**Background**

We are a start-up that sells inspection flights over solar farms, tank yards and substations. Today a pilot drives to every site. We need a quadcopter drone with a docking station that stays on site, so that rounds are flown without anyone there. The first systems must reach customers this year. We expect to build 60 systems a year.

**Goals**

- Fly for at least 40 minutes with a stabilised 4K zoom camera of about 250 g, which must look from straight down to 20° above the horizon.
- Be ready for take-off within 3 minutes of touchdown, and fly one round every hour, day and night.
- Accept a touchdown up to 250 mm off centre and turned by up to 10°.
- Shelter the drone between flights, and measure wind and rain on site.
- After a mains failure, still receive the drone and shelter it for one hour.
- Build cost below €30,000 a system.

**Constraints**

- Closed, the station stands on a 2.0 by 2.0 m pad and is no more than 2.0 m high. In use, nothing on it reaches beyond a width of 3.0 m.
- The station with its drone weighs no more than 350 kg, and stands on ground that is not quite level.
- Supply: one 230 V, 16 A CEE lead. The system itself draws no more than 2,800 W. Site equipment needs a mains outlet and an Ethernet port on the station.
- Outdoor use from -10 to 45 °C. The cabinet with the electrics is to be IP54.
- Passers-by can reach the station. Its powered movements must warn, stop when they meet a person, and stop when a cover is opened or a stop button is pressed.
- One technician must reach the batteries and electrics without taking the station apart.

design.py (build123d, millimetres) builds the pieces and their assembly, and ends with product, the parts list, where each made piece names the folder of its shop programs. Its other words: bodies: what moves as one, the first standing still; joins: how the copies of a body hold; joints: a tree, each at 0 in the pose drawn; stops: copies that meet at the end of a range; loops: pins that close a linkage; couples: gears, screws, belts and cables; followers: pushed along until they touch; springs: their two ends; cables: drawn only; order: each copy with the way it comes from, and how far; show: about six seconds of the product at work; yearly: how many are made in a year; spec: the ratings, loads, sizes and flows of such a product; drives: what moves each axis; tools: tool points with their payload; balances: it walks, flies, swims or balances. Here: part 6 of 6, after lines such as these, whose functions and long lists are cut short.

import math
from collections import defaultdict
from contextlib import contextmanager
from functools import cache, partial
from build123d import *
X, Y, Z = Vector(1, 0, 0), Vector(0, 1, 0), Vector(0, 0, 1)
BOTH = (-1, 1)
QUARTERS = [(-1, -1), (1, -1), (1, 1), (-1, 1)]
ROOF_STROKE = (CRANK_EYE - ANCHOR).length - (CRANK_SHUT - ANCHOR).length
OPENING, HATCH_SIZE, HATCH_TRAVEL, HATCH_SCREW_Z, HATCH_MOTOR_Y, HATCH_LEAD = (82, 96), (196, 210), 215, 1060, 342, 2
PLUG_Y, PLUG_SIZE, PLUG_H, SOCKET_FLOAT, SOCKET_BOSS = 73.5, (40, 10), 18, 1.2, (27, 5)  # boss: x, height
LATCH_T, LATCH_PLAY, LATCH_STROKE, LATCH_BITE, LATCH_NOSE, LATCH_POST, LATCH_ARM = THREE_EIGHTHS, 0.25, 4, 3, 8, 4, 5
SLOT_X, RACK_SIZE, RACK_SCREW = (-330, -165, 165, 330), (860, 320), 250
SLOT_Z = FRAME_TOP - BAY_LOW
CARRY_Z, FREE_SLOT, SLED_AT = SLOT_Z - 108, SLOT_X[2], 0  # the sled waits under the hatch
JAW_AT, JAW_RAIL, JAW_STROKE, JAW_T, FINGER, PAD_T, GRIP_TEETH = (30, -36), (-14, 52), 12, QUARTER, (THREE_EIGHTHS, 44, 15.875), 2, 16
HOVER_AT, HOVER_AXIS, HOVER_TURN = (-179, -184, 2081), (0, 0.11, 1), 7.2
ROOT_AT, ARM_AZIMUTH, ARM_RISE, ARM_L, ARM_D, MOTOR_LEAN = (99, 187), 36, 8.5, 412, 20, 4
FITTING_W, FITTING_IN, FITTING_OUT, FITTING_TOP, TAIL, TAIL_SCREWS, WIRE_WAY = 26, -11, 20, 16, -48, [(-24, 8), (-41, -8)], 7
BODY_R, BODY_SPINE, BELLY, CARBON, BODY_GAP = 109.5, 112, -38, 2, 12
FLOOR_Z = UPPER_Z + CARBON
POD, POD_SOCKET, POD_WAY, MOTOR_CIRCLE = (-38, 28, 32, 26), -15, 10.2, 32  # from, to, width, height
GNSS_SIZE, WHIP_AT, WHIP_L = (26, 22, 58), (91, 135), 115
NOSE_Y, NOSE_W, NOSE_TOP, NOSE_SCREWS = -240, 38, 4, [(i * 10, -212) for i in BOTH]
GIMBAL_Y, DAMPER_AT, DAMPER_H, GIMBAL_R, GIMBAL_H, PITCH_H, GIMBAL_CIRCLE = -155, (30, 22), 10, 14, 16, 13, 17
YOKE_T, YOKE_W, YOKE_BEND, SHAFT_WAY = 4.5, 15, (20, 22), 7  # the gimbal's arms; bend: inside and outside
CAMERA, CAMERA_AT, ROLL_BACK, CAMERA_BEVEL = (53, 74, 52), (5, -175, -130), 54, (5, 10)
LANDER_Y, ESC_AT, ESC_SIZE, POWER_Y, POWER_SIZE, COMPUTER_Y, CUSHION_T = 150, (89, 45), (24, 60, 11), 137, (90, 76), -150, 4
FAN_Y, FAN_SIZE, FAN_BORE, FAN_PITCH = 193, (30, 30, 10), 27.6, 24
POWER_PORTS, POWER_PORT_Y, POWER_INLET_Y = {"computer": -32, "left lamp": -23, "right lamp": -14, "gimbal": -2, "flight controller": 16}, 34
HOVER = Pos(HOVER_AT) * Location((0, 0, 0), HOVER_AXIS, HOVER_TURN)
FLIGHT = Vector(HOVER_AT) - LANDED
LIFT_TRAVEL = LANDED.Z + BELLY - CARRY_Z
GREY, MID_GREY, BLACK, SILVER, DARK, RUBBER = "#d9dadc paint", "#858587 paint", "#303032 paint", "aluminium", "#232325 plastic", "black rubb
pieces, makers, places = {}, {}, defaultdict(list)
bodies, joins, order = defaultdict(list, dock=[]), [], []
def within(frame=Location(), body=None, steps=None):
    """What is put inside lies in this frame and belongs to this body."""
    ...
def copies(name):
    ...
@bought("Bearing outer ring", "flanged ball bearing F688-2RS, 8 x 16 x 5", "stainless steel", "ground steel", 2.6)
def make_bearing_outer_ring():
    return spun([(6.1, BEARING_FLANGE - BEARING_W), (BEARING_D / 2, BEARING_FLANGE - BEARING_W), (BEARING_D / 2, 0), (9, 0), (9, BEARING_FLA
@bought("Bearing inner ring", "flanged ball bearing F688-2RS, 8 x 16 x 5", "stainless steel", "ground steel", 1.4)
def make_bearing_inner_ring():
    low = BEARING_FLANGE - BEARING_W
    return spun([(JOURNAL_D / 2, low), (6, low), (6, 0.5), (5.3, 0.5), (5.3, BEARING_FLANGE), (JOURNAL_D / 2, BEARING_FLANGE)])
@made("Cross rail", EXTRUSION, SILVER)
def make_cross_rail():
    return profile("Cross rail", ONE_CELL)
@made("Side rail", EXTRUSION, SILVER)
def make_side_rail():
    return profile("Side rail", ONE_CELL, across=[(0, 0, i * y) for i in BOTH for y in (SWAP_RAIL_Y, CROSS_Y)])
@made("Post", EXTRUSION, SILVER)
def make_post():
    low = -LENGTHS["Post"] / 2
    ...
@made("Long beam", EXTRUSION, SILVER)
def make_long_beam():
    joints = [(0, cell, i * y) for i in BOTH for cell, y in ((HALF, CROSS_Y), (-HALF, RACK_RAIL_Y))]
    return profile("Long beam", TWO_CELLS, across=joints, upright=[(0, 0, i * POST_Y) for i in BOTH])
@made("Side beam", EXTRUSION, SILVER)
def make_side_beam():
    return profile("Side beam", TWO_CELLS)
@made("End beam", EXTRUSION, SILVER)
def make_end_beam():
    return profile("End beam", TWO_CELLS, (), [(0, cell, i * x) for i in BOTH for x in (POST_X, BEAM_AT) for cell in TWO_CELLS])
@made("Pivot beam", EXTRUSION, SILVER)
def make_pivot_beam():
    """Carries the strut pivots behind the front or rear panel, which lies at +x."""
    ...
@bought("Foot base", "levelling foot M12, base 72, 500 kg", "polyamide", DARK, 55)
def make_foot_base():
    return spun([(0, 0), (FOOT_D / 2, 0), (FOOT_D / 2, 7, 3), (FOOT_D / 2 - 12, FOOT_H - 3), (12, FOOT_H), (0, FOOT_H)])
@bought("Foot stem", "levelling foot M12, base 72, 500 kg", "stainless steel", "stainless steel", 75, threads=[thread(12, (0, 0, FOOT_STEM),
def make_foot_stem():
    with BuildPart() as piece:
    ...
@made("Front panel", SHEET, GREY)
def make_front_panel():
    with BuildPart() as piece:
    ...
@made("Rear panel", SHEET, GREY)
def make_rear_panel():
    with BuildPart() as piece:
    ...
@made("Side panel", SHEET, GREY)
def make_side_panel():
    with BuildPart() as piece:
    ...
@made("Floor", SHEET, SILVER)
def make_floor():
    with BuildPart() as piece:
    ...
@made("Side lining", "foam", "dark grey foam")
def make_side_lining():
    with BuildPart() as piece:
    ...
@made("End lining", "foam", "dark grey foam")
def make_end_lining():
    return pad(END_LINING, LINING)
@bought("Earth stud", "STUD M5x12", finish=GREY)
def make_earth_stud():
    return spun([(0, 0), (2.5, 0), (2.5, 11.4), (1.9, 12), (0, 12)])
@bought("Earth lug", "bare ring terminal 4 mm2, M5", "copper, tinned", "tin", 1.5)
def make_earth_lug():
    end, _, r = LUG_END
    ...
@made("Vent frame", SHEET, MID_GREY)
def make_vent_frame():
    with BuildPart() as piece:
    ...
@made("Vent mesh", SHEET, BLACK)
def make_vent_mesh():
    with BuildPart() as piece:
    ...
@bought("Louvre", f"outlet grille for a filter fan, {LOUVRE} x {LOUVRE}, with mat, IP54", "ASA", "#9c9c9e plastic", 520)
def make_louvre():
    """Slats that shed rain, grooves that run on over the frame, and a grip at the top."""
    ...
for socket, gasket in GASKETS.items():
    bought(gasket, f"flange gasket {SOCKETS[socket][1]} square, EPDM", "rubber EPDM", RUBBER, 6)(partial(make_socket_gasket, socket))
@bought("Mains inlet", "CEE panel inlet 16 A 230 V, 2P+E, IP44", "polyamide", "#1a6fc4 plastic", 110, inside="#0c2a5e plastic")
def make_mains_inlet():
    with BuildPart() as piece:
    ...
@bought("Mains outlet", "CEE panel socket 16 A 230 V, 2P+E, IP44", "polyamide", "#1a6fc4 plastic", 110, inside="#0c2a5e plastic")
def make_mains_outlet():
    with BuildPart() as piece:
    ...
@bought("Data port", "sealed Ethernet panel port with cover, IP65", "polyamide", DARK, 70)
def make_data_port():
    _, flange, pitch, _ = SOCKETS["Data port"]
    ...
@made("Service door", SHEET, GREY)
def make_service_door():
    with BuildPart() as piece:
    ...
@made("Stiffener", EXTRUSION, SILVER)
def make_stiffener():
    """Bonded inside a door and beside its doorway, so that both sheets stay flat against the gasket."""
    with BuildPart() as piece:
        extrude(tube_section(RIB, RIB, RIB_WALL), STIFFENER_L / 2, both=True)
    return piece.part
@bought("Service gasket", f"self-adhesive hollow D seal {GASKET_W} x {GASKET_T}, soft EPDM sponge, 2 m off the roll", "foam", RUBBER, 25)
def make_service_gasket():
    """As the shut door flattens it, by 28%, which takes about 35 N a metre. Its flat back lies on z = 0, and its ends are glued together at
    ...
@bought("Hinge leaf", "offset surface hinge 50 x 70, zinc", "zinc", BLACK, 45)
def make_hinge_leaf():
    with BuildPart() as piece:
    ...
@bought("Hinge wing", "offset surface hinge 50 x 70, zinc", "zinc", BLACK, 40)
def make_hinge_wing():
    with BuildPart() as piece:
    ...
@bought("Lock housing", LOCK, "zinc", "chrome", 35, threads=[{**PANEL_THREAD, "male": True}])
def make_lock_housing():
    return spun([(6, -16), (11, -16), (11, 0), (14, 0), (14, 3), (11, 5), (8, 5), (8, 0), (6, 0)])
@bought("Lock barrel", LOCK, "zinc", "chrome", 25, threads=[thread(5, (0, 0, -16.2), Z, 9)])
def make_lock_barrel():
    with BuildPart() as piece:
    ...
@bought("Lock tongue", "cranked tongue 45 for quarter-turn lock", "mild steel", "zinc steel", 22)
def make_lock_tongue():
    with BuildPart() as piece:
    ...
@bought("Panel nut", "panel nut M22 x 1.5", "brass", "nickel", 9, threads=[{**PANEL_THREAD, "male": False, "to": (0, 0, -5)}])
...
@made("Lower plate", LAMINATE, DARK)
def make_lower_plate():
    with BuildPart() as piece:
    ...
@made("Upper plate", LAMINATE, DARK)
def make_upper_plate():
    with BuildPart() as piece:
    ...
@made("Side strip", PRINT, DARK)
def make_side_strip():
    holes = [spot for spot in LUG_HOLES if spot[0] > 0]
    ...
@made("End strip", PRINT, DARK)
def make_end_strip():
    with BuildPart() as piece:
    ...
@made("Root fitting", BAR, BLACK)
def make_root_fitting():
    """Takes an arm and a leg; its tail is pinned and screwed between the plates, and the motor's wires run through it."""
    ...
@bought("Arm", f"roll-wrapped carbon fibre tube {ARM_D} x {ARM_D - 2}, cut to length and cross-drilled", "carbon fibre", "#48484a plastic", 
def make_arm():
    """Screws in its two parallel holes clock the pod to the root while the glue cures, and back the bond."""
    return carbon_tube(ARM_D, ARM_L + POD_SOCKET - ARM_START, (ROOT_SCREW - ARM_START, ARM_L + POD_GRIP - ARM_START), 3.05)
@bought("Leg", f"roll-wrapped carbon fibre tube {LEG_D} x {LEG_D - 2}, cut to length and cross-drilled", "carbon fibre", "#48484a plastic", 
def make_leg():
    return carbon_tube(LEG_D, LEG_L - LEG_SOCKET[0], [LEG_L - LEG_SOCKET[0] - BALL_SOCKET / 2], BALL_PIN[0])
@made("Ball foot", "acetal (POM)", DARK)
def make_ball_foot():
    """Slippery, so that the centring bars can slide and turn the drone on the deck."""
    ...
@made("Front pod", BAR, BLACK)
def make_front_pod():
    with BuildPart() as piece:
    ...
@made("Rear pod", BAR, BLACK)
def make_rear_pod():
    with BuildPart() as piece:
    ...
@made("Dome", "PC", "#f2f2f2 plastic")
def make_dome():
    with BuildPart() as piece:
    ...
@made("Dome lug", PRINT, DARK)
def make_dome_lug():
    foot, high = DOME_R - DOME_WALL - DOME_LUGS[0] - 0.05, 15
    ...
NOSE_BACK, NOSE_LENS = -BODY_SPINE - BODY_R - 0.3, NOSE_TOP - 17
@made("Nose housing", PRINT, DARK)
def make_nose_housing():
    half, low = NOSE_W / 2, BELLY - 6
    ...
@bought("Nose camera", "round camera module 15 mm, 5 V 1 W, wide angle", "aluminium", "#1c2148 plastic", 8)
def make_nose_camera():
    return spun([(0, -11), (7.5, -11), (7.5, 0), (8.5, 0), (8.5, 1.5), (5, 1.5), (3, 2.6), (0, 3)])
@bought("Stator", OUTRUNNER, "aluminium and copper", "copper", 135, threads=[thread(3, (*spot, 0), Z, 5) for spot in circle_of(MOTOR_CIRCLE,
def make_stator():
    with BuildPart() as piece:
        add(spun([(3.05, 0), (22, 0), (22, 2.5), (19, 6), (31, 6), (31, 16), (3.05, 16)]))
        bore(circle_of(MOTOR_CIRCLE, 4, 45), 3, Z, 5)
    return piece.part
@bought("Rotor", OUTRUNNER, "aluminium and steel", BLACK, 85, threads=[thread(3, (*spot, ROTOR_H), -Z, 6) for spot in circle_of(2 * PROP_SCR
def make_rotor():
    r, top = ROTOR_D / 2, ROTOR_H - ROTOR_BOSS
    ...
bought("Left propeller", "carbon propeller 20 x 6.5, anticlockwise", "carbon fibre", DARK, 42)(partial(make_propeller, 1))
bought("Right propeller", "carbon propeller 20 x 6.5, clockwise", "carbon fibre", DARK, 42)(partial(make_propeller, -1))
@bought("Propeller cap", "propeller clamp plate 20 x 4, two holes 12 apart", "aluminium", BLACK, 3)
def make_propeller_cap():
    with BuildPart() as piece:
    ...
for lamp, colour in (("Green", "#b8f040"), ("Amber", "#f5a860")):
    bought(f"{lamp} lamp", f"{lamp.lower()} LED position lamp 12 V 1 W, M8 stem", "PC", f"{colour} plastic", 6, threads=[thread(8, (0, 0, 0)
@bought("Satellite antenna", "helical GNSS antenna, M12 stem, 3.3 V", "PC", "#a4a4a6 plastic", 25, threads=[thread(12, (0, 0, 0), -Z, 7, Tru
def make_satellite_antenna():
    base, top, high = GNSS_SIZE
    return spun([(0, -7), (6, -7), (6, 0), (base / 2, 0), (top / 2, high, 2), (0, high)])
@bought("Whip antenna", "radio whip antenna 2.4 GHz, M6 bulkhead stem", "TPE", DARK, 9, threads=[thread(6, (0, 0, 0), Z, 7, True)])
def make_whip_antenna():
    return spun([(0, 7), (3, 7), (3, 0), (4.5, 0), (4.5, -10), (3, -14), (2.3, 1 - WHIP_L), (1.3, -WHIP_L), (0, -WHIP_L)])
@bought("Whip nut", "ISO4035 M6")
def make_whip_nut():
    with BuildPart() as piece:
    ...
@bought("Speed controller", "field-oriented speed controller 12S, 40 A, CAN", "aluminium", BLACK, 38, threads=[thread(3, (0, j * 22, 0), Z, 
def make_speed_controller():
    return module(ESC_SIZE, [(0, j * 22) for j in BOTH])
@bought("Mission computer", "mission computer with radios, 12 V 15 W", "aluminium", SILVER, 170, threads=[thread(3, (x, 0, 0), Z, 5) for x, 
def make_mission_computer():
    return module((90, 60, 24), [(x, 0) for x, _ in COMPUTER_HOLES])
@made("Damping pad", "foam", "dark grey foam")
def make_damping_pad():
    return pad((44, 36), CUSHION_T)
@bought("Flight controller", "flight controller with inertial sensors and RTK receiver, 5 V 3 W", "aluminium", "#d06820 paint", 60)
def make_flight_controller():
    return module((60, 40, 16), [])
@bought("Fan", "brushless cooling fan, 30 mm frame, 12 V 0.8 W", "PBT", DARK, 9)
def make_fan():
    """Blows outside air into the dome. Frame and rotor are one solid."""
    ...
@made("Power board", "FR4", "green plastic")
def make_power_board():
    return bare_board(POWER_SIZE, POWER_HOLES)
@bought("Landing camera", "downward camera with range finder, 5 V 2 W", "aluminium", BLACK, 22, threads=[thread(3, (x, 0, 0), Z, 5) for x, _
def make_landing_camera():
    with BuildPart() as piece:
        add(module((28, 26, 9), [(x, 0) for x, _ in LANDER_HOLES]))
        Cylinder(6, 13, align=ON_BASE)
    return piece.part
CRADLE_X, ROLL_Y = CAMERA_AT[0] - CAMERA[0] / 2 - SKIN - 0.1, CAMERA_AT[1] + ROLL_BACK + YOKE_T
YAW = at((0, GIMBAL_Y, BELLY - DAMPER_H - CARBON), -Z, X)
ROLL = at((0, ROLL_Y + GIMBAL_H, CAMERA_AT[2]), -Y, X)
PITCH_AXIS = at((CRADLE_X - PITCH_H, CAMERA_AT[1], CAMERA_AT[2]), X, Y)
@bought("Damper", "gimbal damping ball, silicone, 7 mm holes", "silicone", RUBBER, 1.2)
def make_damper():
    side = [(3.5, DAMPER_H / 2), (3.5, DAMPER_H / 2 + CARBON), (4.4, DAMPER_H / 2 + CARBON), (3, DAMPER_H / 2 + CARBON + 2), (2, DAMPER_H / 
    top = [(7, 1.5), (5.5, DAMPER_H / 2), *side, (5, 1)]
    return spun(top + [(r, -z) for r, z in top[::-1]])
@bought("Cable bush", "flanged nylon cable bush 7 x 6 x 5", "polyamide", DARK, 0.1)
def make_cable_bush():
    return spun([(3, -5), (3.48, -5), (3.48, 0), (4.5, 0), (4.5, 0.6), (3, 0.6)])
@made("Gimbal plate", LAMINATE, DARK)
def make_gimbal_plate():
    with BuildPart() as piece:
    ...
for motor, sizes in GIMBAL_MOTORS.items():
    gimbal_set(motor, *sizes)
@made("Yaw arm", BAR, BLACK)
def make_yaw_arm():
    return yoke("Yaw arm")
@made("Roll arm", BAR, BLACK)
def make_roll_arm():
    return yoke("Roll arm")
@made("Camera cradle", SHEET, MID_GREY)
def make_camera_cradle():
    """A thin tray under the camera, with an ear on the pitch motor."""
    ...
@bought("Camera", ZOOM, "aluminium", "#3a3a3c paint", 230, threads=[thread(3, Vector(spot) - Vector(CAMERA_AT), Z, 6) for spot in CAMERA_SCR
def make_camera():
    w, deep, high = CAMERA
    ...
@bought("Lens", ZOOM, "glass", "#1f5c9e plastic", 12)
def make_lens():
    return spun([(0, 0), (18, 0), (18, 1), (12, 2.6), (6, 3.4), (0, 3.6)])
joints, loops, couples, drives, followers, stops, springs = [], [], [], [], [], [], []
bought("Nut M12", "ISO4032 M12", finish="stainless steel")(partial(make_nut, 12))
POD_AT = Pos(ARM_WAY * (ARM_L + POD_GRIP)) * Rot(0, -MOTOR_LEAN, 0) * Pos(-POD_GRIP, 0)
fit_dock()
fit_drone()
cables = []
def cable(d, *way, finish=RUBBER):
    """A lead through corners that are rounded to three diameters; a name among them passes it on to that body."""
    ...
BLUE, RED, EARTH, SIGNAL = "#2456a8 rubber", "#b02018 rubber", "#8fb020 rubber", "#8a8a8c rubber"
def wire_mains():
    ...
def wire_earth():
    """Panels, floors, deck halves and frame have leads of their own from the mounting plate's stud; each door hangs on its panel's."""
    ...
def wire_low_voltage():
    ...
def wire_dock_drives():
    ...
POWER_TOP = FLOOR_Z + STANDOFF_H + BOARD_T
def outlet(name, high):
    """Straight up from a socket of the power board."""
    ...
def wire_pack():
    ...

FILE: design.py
def wire_limb(k, corner):
    """Three phases and a lamp or antenna lead, from the body through the root fitting and the arm."""
    (i, j), between, pod = QUARTERS[k], BELLY + CARBON + BODY_GAP / 2, corner * POD_AT
    up, riser = 1 if k < 2 else -1, Vector(*RISERS[k])
    for d, side, rise, finish in ((2, -2, 0, RUBBER), (2, 0, -1.4, RUBBER), (2, 2, 0, RUBBER), (1.4, 0, 1, SIGNAL)):
        shift = Vector(side, 2 * rise)
        if d == 2:
            start = [(i * ESC_AT[0] - 3 * i + side, j * (ESC_AT[1] + ESC_SIZE[1] / 2), FLOOR_Z + 8), (i * ESC_AT[0] - 3 * i + side, j * 104, FLOOR_Z + 8)]
        else:
            lamp = [*outlet("left lamp" if i < 0 else "right lamp", 12), (i * 76, 104, 12)]
            antenna = [(i * 30, COMPUTER_Y + 10, 14), (i * 62, COMPUTER_Y + 10, 14), (i * 76, -104, 4)]  # to the flight controller's receiver
            start = (lamp if j < 0 else antenna) + [(i * 76, j * 84, 4), riser + shift + Z * 4]
        limb = [(TAIL - 8, side, between + rise), (WAY_X - rise, side, between + rise), (WAY_X - rise, side, -1 - rise), ARM_WAY * 30 + Y * side, ARM_WAY * (ARM_L - 25) + Y * side]
        tip = [(0, side, 0), (0, side, up * POD[3] / 2)] if d == 2 else [(POD[1] - 7, 0, 0)] if up > 0 else [(0, 0, 0), (0, 0, POD[3] / 2 - 7)]
        cable(d, *start, *([riser + shift + Z * (FLOOR_Z + 8)] if d == 2 else []), riser + shift + Z * between,
              *[(corner * Pos(point)).position for point in limb], *[(pod * Pos(point)).position for point in tip], finish=finish)


def wire_drone():
    board, over, between = POWER_TOP + 7, BELLY + BAY_TOP + SOCKET_BOSS[1] / 2, BELLY + CARBON + BODY_GAP / 2
    back, front = COMPUTER_Y + 30, COMPUTER_Y - 30
    for i, finish in zip(BOTH, (RUBBER, RED)):
        cable(4.5, (i * 6, SOCKET_REAR, over), (i * 6, POWER_Y + POWER_INLET_Y, over), (i * 6, POWER_Y + POWER_INLET_Y, board), finish=finish)
        cable(4, (i * 38, POWER_Y + 10, board), (i * 38, POWER_Y + 10, 10), (i * 86, 120, 10), (i * 86, ESC_AT[1], 10), (i * 86, ESC_AT[1], FLOOR_Z + ESC_SIZE[2]), finish=RED)
        cable(4, (i * 38, POWER_Y - 10, board), (i * 38, POWER_Y - 10, 17), (i * 82, 116, 17), (i * 82, -ESC_AT[1], 17), (i * 82, -ESC_AT[1], FLOOR_Z + ESC_SIZE[2]), finish=RED)
        unit, z = ("flight controller", 14) if i > 0 else ("computer", -8)
        cable(3, *outlet(unit, 30), (i * 40, 100, over), (i * 40, -104, over), (i * 26, -108, z), (i * 26, back - 10 * (i > 0), z), finish=RED)
    for k, corner in enumerate(CORNERS):
        wire_limb(k, corner)
        (i, j), riser = QUARTERS[k], Vector(*RISERS[k]) + X * (5 * QUARTERS[k][0])
        cable(1.4, (i * (WHIP_AT[0] - 3), j * WHIP_AT[1], between - 2), riser + Z * (between - 2), riser + Z * 8, *([(i * 78, 98, 8), (i * 78, -104, 8)] if j > 0 else []),
              (i * 62, COMPUTER_Y + 8 * j, -4), (i * 45, COMPUTER_Y + 8 * j, -4), finish=SIGNAL)
    cable(2, (20, COMPUTER_Y - 20, 14), (20, front - 10, 14), (20, front - 10, -6), (20, front, -6), finish=SIGNAL)  # flight controller to computer
    cable(1.4, (0, NOSE_Y + 11, NOSE_LENS), (0, NOSE_BACK - 2.5, NOSE_LENS), (0, NOSE_BACK - 2.5, between), (0, -198, between), (0, -198, -12), (0, front, -12), finish=SIGNAL)
    cable(1.4, (0, LANDER_Y, BELLY), (0, LANDER_Y, between), (52, 110, between), (52, 110, 24), (35, 100, over), (35, -106, over), (35, -110, -14), (35, back, -14), finish=SIGNAL)
    fan = outlet("computer", board + 14)
    cable(2, *fan, (fan[0][0], FAN_Y - 10, board + 14), (fan[0][0], FAN_Y, FLOOR_Z + 8), (-FAN_SIZE[0] / 2, FAN_Y, FLOOR_Z + 8), finish=RED)
    y, z = CAMERA_AT[1:]  # from motor to motor through the gimbal's hollow shafts, and on to the camera
    yaw, roll, pitch = [(place * Pos(1.2, 0, 3)).position for place in (YAW, ROLL, PITCH_AXIS)]
    under, ahead = YAW.position.Z - GIMBAL_H - YOKE_T - 4.5, y + ROLL_BACK - 4.5
    power = [*outlet("gimbal", 24), (-45, 100, over), (-45, -104, over), (-50, -128, -16), (-50, -188, -16)]
    for i, finish in zip((-1, 0, 1), (RUBBER, SIGNAL, RED)):
        with within(Pos(Vector(1, 1, 1) * (0.5 * i))):
            cable(1.4, *(power if i else [(4, front, -16)]), (4, -194, -16), (4, -194, between), (0, GIMBAL_Y, between), yaw, finish=finish)
            cable(1.4, yaw, "gimbal yaw", (0, GIMBAL_Y, under), (20, ROLL_Y - 16, under), (20, roll.Y, under - 12), (20, roll.Y, z + 20), (10, roll.Y, z + 10))
            cable(1.4, "gimbal yaw", roll, "gimbal roll", (0, ahead, z), (pitch.X + 10, ahead, z), (pitch.X, ahead - 12, z), (pitch.X, y + GIMBAL_R, z))
            cable(1.4, "gimbal roll", pitch, "gimbal pitch", (CAMERA_AT[0] - CAMERA[0] / 2 + 2, y, z))
    with within(Pos(0, 0, BELLY), "pack"):
        wire_pack()


wire_mains()
wire_earth()
wire_low_voltage()
wire_dock_drives()
for number, slot in enumerate(SLOT_X, 1):
    if slot != FREE_SLOT:
        with within(Pos(slot, 0, SLOT_Z), f"spare pack {number}"):
            wire_pack()
with within(HOVER, "drone"):
    wire_drone()

if __name__ == "__main__":
    assembly = Compound(children=[
        *copies("Side rail"),  # Side rail
        *copies("Button screw M8x25"),  # Button screw M8x25
        *copies("Cross rail"),  # Cross rail
        *copies("Post"),  # Post
        *copies("Floor"),  # Floor
        *copies("Earth stud"),  # Earth stud
        *copies("Earth lug"),  # Earth lug
        *copies("Nut M5"),  # Nut M5
        *copies("Slot nut M5"),  # Slot nut M5
        *copies("Button screw M5x12"),  # Button screw M5x12
        *copies("Mains clamp"),  # Mains clamp
        *copies("Foot base"),  # Foot base
        *copies("Foot stem"),  # Foot stem
        *copies("Nut M12"),  # Nut M12
        *copies("Home switch"),  # Home switch
        *copies("Slot nut M4"),  # Slot nut M4
        *copies("Button screw M4x16"),  # Button screw M4x16
        *copies("Traverse rail"),  # Traverse rail
        *copies("Slot nut M3"),  # Slot nut M3
        *copies("Cap screw M3x16"),  # Cap screw M3x16
        *copies("Traverse carriage"),  # Traverse carriage
        *copies("Sled"),  # Sled
        *copies("Lift column"),  # Lift column
        *copies("Washer M3"),  # Washer M3
        *copies("Cap screw M3x14"),  # Cap screw M3x14
        *copies("Lift rail"),  # Lift rail
        *copies("Lift carriage"),  # Lift carriage
        *copies("Lift mast"),  # Lift mast
        *copies("Cap screw M3x8"),  # Cap screw M3x8
        *copies("Gripper shelf"),  # Gripper shelf
        *copies("Gripper motor"),  # Gripper motor
        *copies("Gripper motor shaft"),  # Gripper motor shaft
        *copies("Button screw M3x10"),  # Button screw M3x10
        *copies("Gripper pinion"),  # Gripper pinion
        *copies("Set screw M3x4"),  # Set screw M3x4
        *copies("Jaw rail"),  # Jaw rail
        *copies("Cap screw M3x10"),  # Cap screw M3x10
        *copies("Jaw carriage"),  # Jaw carriage
        *copies("Jaw"),  # Jaw
        *copies("Jaw finger"),  # Jaw finger
        *copies("Jaw rack"),  # Jaw rack
        *copies("Jaw pin"),  # Jaw pin
        *copies("Jaw pad"),  # Jaw pad
        *copies("Cap screw M4x12"),  # Cap screw M4x12
        *copies("Lift motor"),  # Lift motor
        *copies("Lift screw"),  # Lift screw
        *copies("Lift nut"),  # Lift nut
        *copies("Lift motor bracket"),  # Lift motor bracket
        *copies("Lift nut bracket"),  # Lift nut bracket
        *copies("Cap screw M4x10"),  # Cap screw M4x10
        *copies("Column cap"),  # Column cap
        *copies("Bearing outer ring"),  # Bearing outer ring
        *copies("Bearing inner ring"),  # Bearing inner ring
        *copies("Slot nut M6"),  # Slot nut M6
        *copies("Button screw M6x16"),  # Button screw M6x16
        *copies("Button screw M5x16"),  # Button screw M5x16
        *copies("Traverse motor"),  # Traverse motor
        *copies("Traverse screw"),  # Traverse screw
        *copies("Traverse nut"),  # Traverse nut
        *copies("Traverse motor bracket"),  # Traverse motor bracket
        *copies("Sled nut bracket"),  # Sled nut bracket
        *copies("Traverse end bracket"),  # Traverse end bracket
        *copies("Cap screw M5x12"),  # Cap screw M5x12
        *copies("Cooler bearer"),  # Cooler bearer
        *copies("Cooler mount"),  # Cooler mount
        *copies("Climate unit"),  # Climate unit
        *copies("Cap screw M6x10"),  # Cap screw M6x10
        *copies("Long beam"),  # Long beam
        *copies("Rack plate"),  # Rack plate
        *copies("Pack base"),  # Pack base
        *copies("Latch spring"),  # Latch spring
        *copies("Pack latch"),  # Pack latch
        *copies("Spring pin 4x16"),  # Spring pin 4x16
        *copies("Cell block"),  # Cell block
        *copies("Pack shell"),  # Pack shell
        *copies("Pack plug"),  # Pack plug
        *copies("Tapping screw 2.9x13"),  # Tapping screw 2.9x13
        *copies("Bay"),  # Bay
        *copies("Bay socket"),  # Bay socket
        *copies("Socket frame"),  # Socket frame
        *copies("Tapping screw 2.9x9.5"),  # Tapping screw 2.9x9.5
        *copies("End beam"),  # End beam
        *copies("Side beam"),  # Side beam
        *copies("Torque tube"),  # Torque tube
        *copies("Crank"),  # Crank
        *copies("Sleeve bush"),  # Sleeve bush
        *copies("Bearing cheek"),  # Bearing cheek
        *copies("Bearing housing"),  # Bearing housing
        *copies("Bearing insert"),  # Bearing insert
        *copies("Button screw M10x25"),  # Button screw M10x25
        *copies("Nut M10"),  # Nut M10
        *copies("Set screw M6x6"),  # Set screw M6x6
        *copies("Drive cheek"),  # Drive cheek
        *copies("Anchor block"),  # Anchor block
        *copies("Actuator anchor"),  # Actuator anchor
        *copies("Button screw M8x50"),  # Button screw M8x50
        *copies("Nut M8"),  # Nut M8
        *copies("Actuator housing"),  # Actuator housing
        *copies("Actuator rod"),  # Actuator rod
        *copies("End switch"),  # End switch
        *copies("Pivot pin 30"),  # Pivot pin 30
        *copies("Pivot beam"),  # Pivot beam
        *copies("Rivet grip 8.3"),  # Rivet grip 8.3
        *copies("Mounting plate"),  # Mounting plate
        *copies("Grommet"),  # Grommet
        *copies("DIN rail"),  # DIN rail
        *copies("Isolator"),  # Isolator
        *copies("Breaker"),  # Breaker
        *copies("Surge protector"),  # Surge protector
        *copies("Terminal strip"),  # Terminal strip
        *copies("Edge relay"),  # Edge relay
        *copies("Safety relay"),  # Safety relay
        *copies("Contactor"),  # Contactor
        *copies("Backup controller"),  # Backup controller
        *copies("Fuse block"),  # Fuse block
        *copies("Tapping screw 4.2x9.5"),  # Tapping screw 4.2x9.5
        *copies("Nut M6"),  # Nut M6
        *copies("Power supply"),  # Power supply
        *copies("Stepper driver"),  # Stepper driver
        *copies("Dock computer"),  # Dock computer
        *copies("Router"),  # Router
        *copies("Charger"),  # Charger
        *copies("Backup battery"),  # Backup battery
        *copies("Standoff M3x10"),  # Standoff M3x10
        *copies("Button screw M3x6"),  # Button screw M3x6
        *copies("Control board"),  # Control board
        *copies("Button screw M6x12"),  # Button screw M6x12
        *copies("Joist"),  # Joist
        *copies("Hatch joist"),  # Hatch joist
        *copies("Hatch guide"),  # Hatch guide
        *copies("Tapping screw 4.2x13"),  # Tapping screw 4.2x13
        *copies("Hatch stop"),  # Hatch stop
        *copies("Button screw M4x25"),  # Button screw M4x25
        *copies("Hatch motor"),  # Hatch motor
        *copies("Hatch screw"),  # Hatch screw
        *copies("Hatch nut"),  # Hatch nut
        *copies("Hatch motor bracket"),  # Hatch motor bracket
        *copies("Hatch buffer"),  # Hatch buffer
        *copies("Hatch yoke"),  # Hatch yoke
        *copies("Hatch frame"),  # Hatch frame
        *copies("Hatch"),  # Hatch
        *copies("Countersunk screw M4x12"),  # Countersunk screw M4x12
        *copies("Hatch gasket"),  # Hatch gasket
        *copies("Hatch pin"),  # Hatch pin
        *copies("Hatch cam"),  # Hatch cam
        *copies("Tapping screw 4.2x25"),  # Tapping screw 4.2x25
        *copies("Deck closure"),  # Deck closure
        *copies("Right deck"),  # Right deck
        *copies("Seam strap"),  # Seam strap
        *copies("Left deck"),  # Left deck
        *copies("Deck grommet"),  # Deck grommet
        *copies("Countersunk screw M4x40"),  # Countersunk screw M4x40
        *copies("Countersunk screw M4x35"),  # Countersunk screw M4x35
        *copies("Seam sealant"),  # Seam sealant
        *copies("Mast flange"),  # Mast flange
        *copies("Mast"),  # Mast
        *copies("Rivet grip 7.8"),  # Rivet grip 7.8
        *copies("Front panel"),  # Front panel
        *copies("Vent mesh"),  # Vent mesh
        *copies("Vent frame"),  # Vent frame
        *copies("Button screw M4x12"),  # Button screw M4x12
        *copies("Nut M4"),  # Nut M4
        *copies("Louvre"),  # Louvre
        *copies("Inlet gasket"),  # Inlet gasket
        *copies("Mains inlet"),  # Mains inlet
        *copies("Button screw M4x14"),  # Button screw M4x14
        *copies("Data port"),  # Data port
        *copies("Outlet gasket"),  # Outlet gasket
        *copies("Mains outlet"),  # Mains outlet
        *copies("End lining"),  # End lining
        *copies("Rivet grip 3.5"),  # Rivet grip 3.5
        *copies("Pivot block"),  # Pivot block
        *copies("Button screw M5x55"),  # Button screw M5x55
        *copies("Rear panel"),  # Rear panel
        *copies("Stop button"),  # Stop button
        *copies("Panel nut"),  # Panel nut
        *copies("Sounder"),  # Sounder
        *copies("Wall grommet"),  # Wall grommet
        *copies("Door switch"),  # Door switch
        *copies("Stiffener"),  # Stiffener
        *copies("Service door"),  # Service door
        *copies("Door magnet"),  # Door magnet
        *copies("Service gasket"),  # Service gasket
        *copies("Hinge leaf"),  # Hinge leaf
        *copies("Hinge wing"),  # Hinge wing
        *copies("Rivet grip 4.5"),  # Rivet grip 4.5
        *copies("Lock housing"),  # Lock housing
        *copies("Lock barrel"),  # Lock barrel
        *copies("Lock tongue"),  # Lock tongue
        *copies("Button screw M5x10"),  # Button screw M5x10
        *copies("Side panel"),  # Side panel
        *copies("Side lining"),  # Side lining
        *copies("End soffit"),  # End soffit
        *copies("End seal"),  # End seal
        *copies("Corner seal"),  # Corner seal
        *copies("Side soffit"),  # Side soffit
        *copies("Side seal"),  # Side seal
        *copies("Side ribbon"),  # Side ribbon
        *copies("Guide beam"),  # Guide beam
        *copies("Belt shim"),  # Belt shim
        *copies("Stand"),  # Stand
        *copies("Centring rail"),  # Centring rail
        *copies("Centring carriage"),  # Centring carriage
        *copies("Carriage plate"),  # Carriage plate
        *copies("Carriage hood"),  # Carriage hood
        *copies("Button screw M3x20"),  # Button screw M3x20
        *copies("Twin screw"),  # Twin screw
        *copies("Block nut"),  # Block nut
        *copies("Bar angle"),  # Bar angle
        *copies("Cap screw M3x35"),  # Cap screw M3x35
        *copies("Screw plate"),  # Screw plate
        *copies("Cap screw M4x16"),  # Cap screw M4x16
        *copies("Motor plate"),  # Motor plate
        *copies("Button screw M4x8"),  # Button screw M4x8
        *copies("Centring motor"),  # Centring motor
        *copies("Centring motor shaft"),  # Centring motor shaft
        *copies("Centring wheel"),  # Centring wheel
        *copies("Set screw M4x5"),  # Set screw M4x5
        *copies("Centring pinion"),  # Centring pinion
        *copies("Pulley 20T"),  # Pulley 20T
        *copies("Sensor beam"),  # Sensor beam
        *copies("Bar sensor"),  # Bar sensor
        *copies("Button screw M4x20"),  # Button screw M4x20
        *copies("Bar magnet"),  # Bar magnet
        *copies("Centring bar"),  # Centring bar
        *copies("Crush sleeve"),  # Crush sleeve
        *copies("Washer M5"),  # Washer M5
        *copies("Button screw M5x30"),  # Button screw M5x30
        *copies("Pulley 12T"),  # Pulley 12T
        *copies("Belt 20T"),  # Belt 20T
        *copies("Belt 12T"),  # Belt 12T
        *copies("Bar spacer"),  # Bar spacer
        *copies("Upper bar"),  # Upper bar
        *copies("Short sleeve"),  # Short sleeve
        *copies("Button screw M5x40"),  # Button screw M5x40
        *copies("Weather head"),  # Weather head
        *copies("Button screw M4x10"),  # Button screw M4x10
        *copies("Drive link"),  # Drive link
        *copies("Shaft seal"),  # Shaft seal
        *copies("Hub"),  # Hub
        *copies("Cap screw M6x16"),  # Cap screw M6x16
        *copies("Bush 11"),  # Bush 11
        *copies("Spring pin 8x45"),  # Spring pin 8x45
        *copies("Side wall"),  # Side wall
        *copies("Roof sheet"),  # Roof sheet
        *copies("Rivet grip 3.0"),  # Rivet grip 3.0
        *copies("Purlin"),  # Purlin
        *copies("Rivet grip 3.1"),  # Rivet grip 3.1
        *copies("Lug doubler"),  # Lug doubler
        *copies("Rivet grip 4.6"),  # Rivet grip 4.6
        *copies("Door lug"),  # Door lug
        *copies("End plate"),  # End plate
        *copies("Split rib"),  # Split rib
        *copies("Sill rib"),  # Sill rib
        *copies("Link rib"),  # Link rib
        *copies("Rib cleat"),  # Rib cleat
        *copies("Rivet grip 4.8"),  # Rivet grip 4.8
        *copies("Split seal"),  # Split seal
        *copies("Split ribbon"),  # Split ribbon
        *copies("Ridge seal"),  # Ridge seal
        *copies("Ridge ribbon"),  # Ridge ribbon
        *copies("Roof antenna"),  # Roof antenna
        *copies("Ridge gutter"),  # Ridge gutter
        *copies("Pivot pin 12"),  # Pivot pin 12
        *copies("Strut"),  # Strut
        *copies("Rear lap plate"),  # Rear lap plate
        *copies("Front lap plate"),  # Front lap plate
        *copies("Weather station"),  # Weather station
        *copies("Upper plate"),  # Upper plate
        *copies("Standoff M3x12"),  # Standoff M3x12
        *copies("Speed controller"),  # Speed controller
        *copies("Mission computer"),  # Mission computer
        *copies("Power board"),  # Power board
        *copies("Fan"),  # Fan
        *copies("Button screw M3x16"),  # Button screw M3x16
        *copies("Nut M3"),  # Nut M3
        *copies("Damping pad"),  # Damping pad
        *copies("Flight controller"),  # Flight controller
        *copies("Root fitting"),  # Root fitting
        *copies("Side strip"),  # Side strip
        *copies("End strip"),  # End strip
        *copies("Lower plate"),  # Lower plate
        *copies("Whip antenna"),  # Whip antenna
        *copies("Whip nut"),  # Whip nut
        *copies("Landing camera"),  # Landing camera
        *copies("Button screw M3x8"),  # Button screw M3x8
        *copies("Dome lug"),  # Dome lug
        *copies("Tapping screw 2.9x25"),  # Tapping screw 2.9x25
        *copies("Nose housing"),  # Nose housing
        *copies("Tapping screw 2.9x19"),  # Tapping screw 2.9x19
        *copies("Nose camera"),  # Nose camera
        *copies("Damper"),  # Damper
        *copies("Gimbal plate"),  # Gimbal plate
        *copies("Gimbal stator"),  # Gimbal stator
        *copies("Gimbal rotor"),  # Gimbal rotor
        *copies("Button screw M2.5x5"),  # Button screw M2.5x5
        *copies("Yaw arm"),  # Yaw arm
        *copies("Cable bush"),  # Cable bush
        *copies("Countersunk screw M2.5x8"),  # Countersunk screw M2.5x8
        *copies("Roll arm"),  # Roll arm
        *copies("Pitch stator"),  # Pitch stator
        *copies("Pitch rotor"),  # Pitch rotor
        *copies("Camera cradle"),  # Camera cradle
        *copies("Camera"),  # Camera
        *copies("Lens"),  # Lens
        *copies("Dome"),  # Dome
        *copies("Arm"),  # Arm
        *copies("Button screw M3x5"),  # Button screw M3x5
        *copies("Front pod"),  # Front pod
        *copies("Stator"),  # Stator
        *copies("Rotor"),  # Rotor
        *copies("Button screw M3x30"),  # Button screw M3x30
        *copies("Green lamp"),  # Green lamp
        *copies("Right propeller"),  # Right propeller
        *copies("Propeller cap"),  # Propeller cap
        *copies("Leg"),  # Leg
        *copies("Ball foot"),  # Ball foot
        *copies("Spring pin 2x20"),  # Spring pin 2x20
        *copies("Amber lamp"),  # Amber lamp
        *copies("Left propeller"),  # Left propeller
        *copies("Rear pod"),  # Rear pod
        *copies("Satellite antenna"),  # Satellite antenna
    ])

ROTORS = [name for name in bodies if name.endswith(" rotor")]
BAR_SHUT = {"centre x": 391, "centre y": 331}  # the lower bars meet the ball feet, the upper ones the legs


def spin(turns):
    return {rotor: 360 * turns for rotor in ROTORS}


def squeeze(stroke, pack="pack"):
    """The jaws' pads push a pack's latches in."""
    return {"gripper": JAW_STROKE - LATCH_STROKE + stroke, f"{pack} right latch": stroke, f"{pack} left latch": stroke}


def draw_and_seat(pack, rise, seconds):
    """The lift rises to a bay, unlatches its pack, draws it down to carrying height, and latches a pack in again."""
    moves = [({"lift": rise}, seconds), ({"gripper": JAW_STROKE - LATCH_STROKE}, 0.15), (squeeze(LATCH_STROKE, pack), 0.15), ({"lift": 0, pack: rise}, seconds),
             ({"lift": rise, pack: 0}, seconds), (squeeze(0, pack), 0.15), ({"gripper": 0}, 0.15), ({"lift": 0}, seconds)]
    return [{"move": move, "seconds": time} for move, time in moves]


product = {
    "name": "Quadcopter with battery-swapping dock",
    "yearly": 60,
    "balances": True,

    "pieces": {name: pieces[name] for name in places},
    "bodies": bodies,
    "joins": joins,
    "joints": joints,
    "stops": stops,
    "loops": loops,
    "couples": couples,
    "followers": followers,
    "springs": springs,
    "drives": drives,
    "tools": [{"on": "Jaw-1", "at": (SLED_AT, 0, CARRY_Z), "payload_kg": 3}],
    # Dock, 230 V 16 A: inlet, isolator, breaker with 30 mA trip, surge protector, fused terminals; from there the power supply (3 A),
    #   two chargers (3.3 A each), the climate unit (2.5 A), the outlet (4 A) and the earth stud, with leads to panels, doors, floors, deck and frame.
    # Dock, 24 V 25 A: power supply and backup battery through the backup controller to the fuse block, which has a fuse for each branch.
    #   Always on: computer (3 A), router (1 A), both relays (1 A), and the control board's logic, sensors and sounder (2 A; 0.5 A resettable
    #   fuses on the board), so that no count is lost at a stop.
    #   Behind the contactor, which the stop button, three door switches and the roof's safety edges drop through the relays: three stepper
    #   drivers (5 A each; traverse, hatch, and lift with its brake; encoders in the motor leads), the two roof actuators (10 A each, with drivers
    #   of their own) and the board's bridges (7.5 A). Three bridges drive the centring motors (2 A) and the gripper (0.6 A), and two give the
    #   actuators their direction and speed.
    #   The board reads their encoders, four bar sensors, three home switches and four roof end switches, and steps the drivers. Over RS-485 it
    #   reads the drivers' positions and alarms, the mast's head and the roof's weather station; it answers the computer over CAN.
    #   The roof moves only while the other axes stand; the sounder warns first, and it creeps the last 100 mm. The router's antenna is on the roof.
    # Slots, 50.4 V 7 A each: two on each charger, which reports each pack's presence, charge and heat to the computer over CAN.
    # Drone, 43 V 60 A from the pack to the power board: four speed controllers (16 A peak, CAN in the same lead), each with three phases
    #   to its motor. Three converters hang on the pack side by side: 5 V 0.8 A for the flight controller alone (0.6 A); 12 V 3.3 A for the
    #   mission computer with its two cameras, the fan and the fused lamps (1.8 A); 12 V 3.3 A for the gimbal's motors and camera (2.8 A).
    #   The satellite antennas' coaxial leads end at the flight controller, the whips' at the computer.
    #   The pack switches on only when its data pin is home, and the lift tugs it with the latches let go before the jaws open fully.
    "cables": cables,
    "order": order,
    "show": [
        {"move": {**spin(4), "gimbal yaw": 60, "gimbal roll": 20, "gimbal pitch": 65}, "seconds": 0.8},
        {"move": {**spin(10), "gimbal yaw": 0, "gimbal roll": 0, "gimbal pitch": 0, "flight.slide": FLIGHT.length, "flight.turn": -HOVER_TURN}, "seconds": 1.3},
        {"move": {**BAR_SHUT, "hatch": HATCH_TRAVEL}, "seconds": 0.9},
        *draw_and_seat("pack", LIFT_TRAVEL, 0.45),
        {"move": {"traverse": SLOT_X[0] - SLED_AT}, "seconds": 0.4},
        *draw_and_seat("spare pack 1", SLOT_Z - CARRY_Z, 0.2),
        {"move": {"hatch": 0, "traverse": 0}, "seconds": 0.3},
        {"move": {"right roof": ROOF_STROKE, "left roof": ROOF_STROKE}, "seconds": 1.4},
    ],
    # IP54 is the cabinet's rating; the mains connectors and the room under the shut roof are only splash-proof
    "spec": {"grams": 265000, "volts": 230, "watts": 2800, "ip": 54},
}
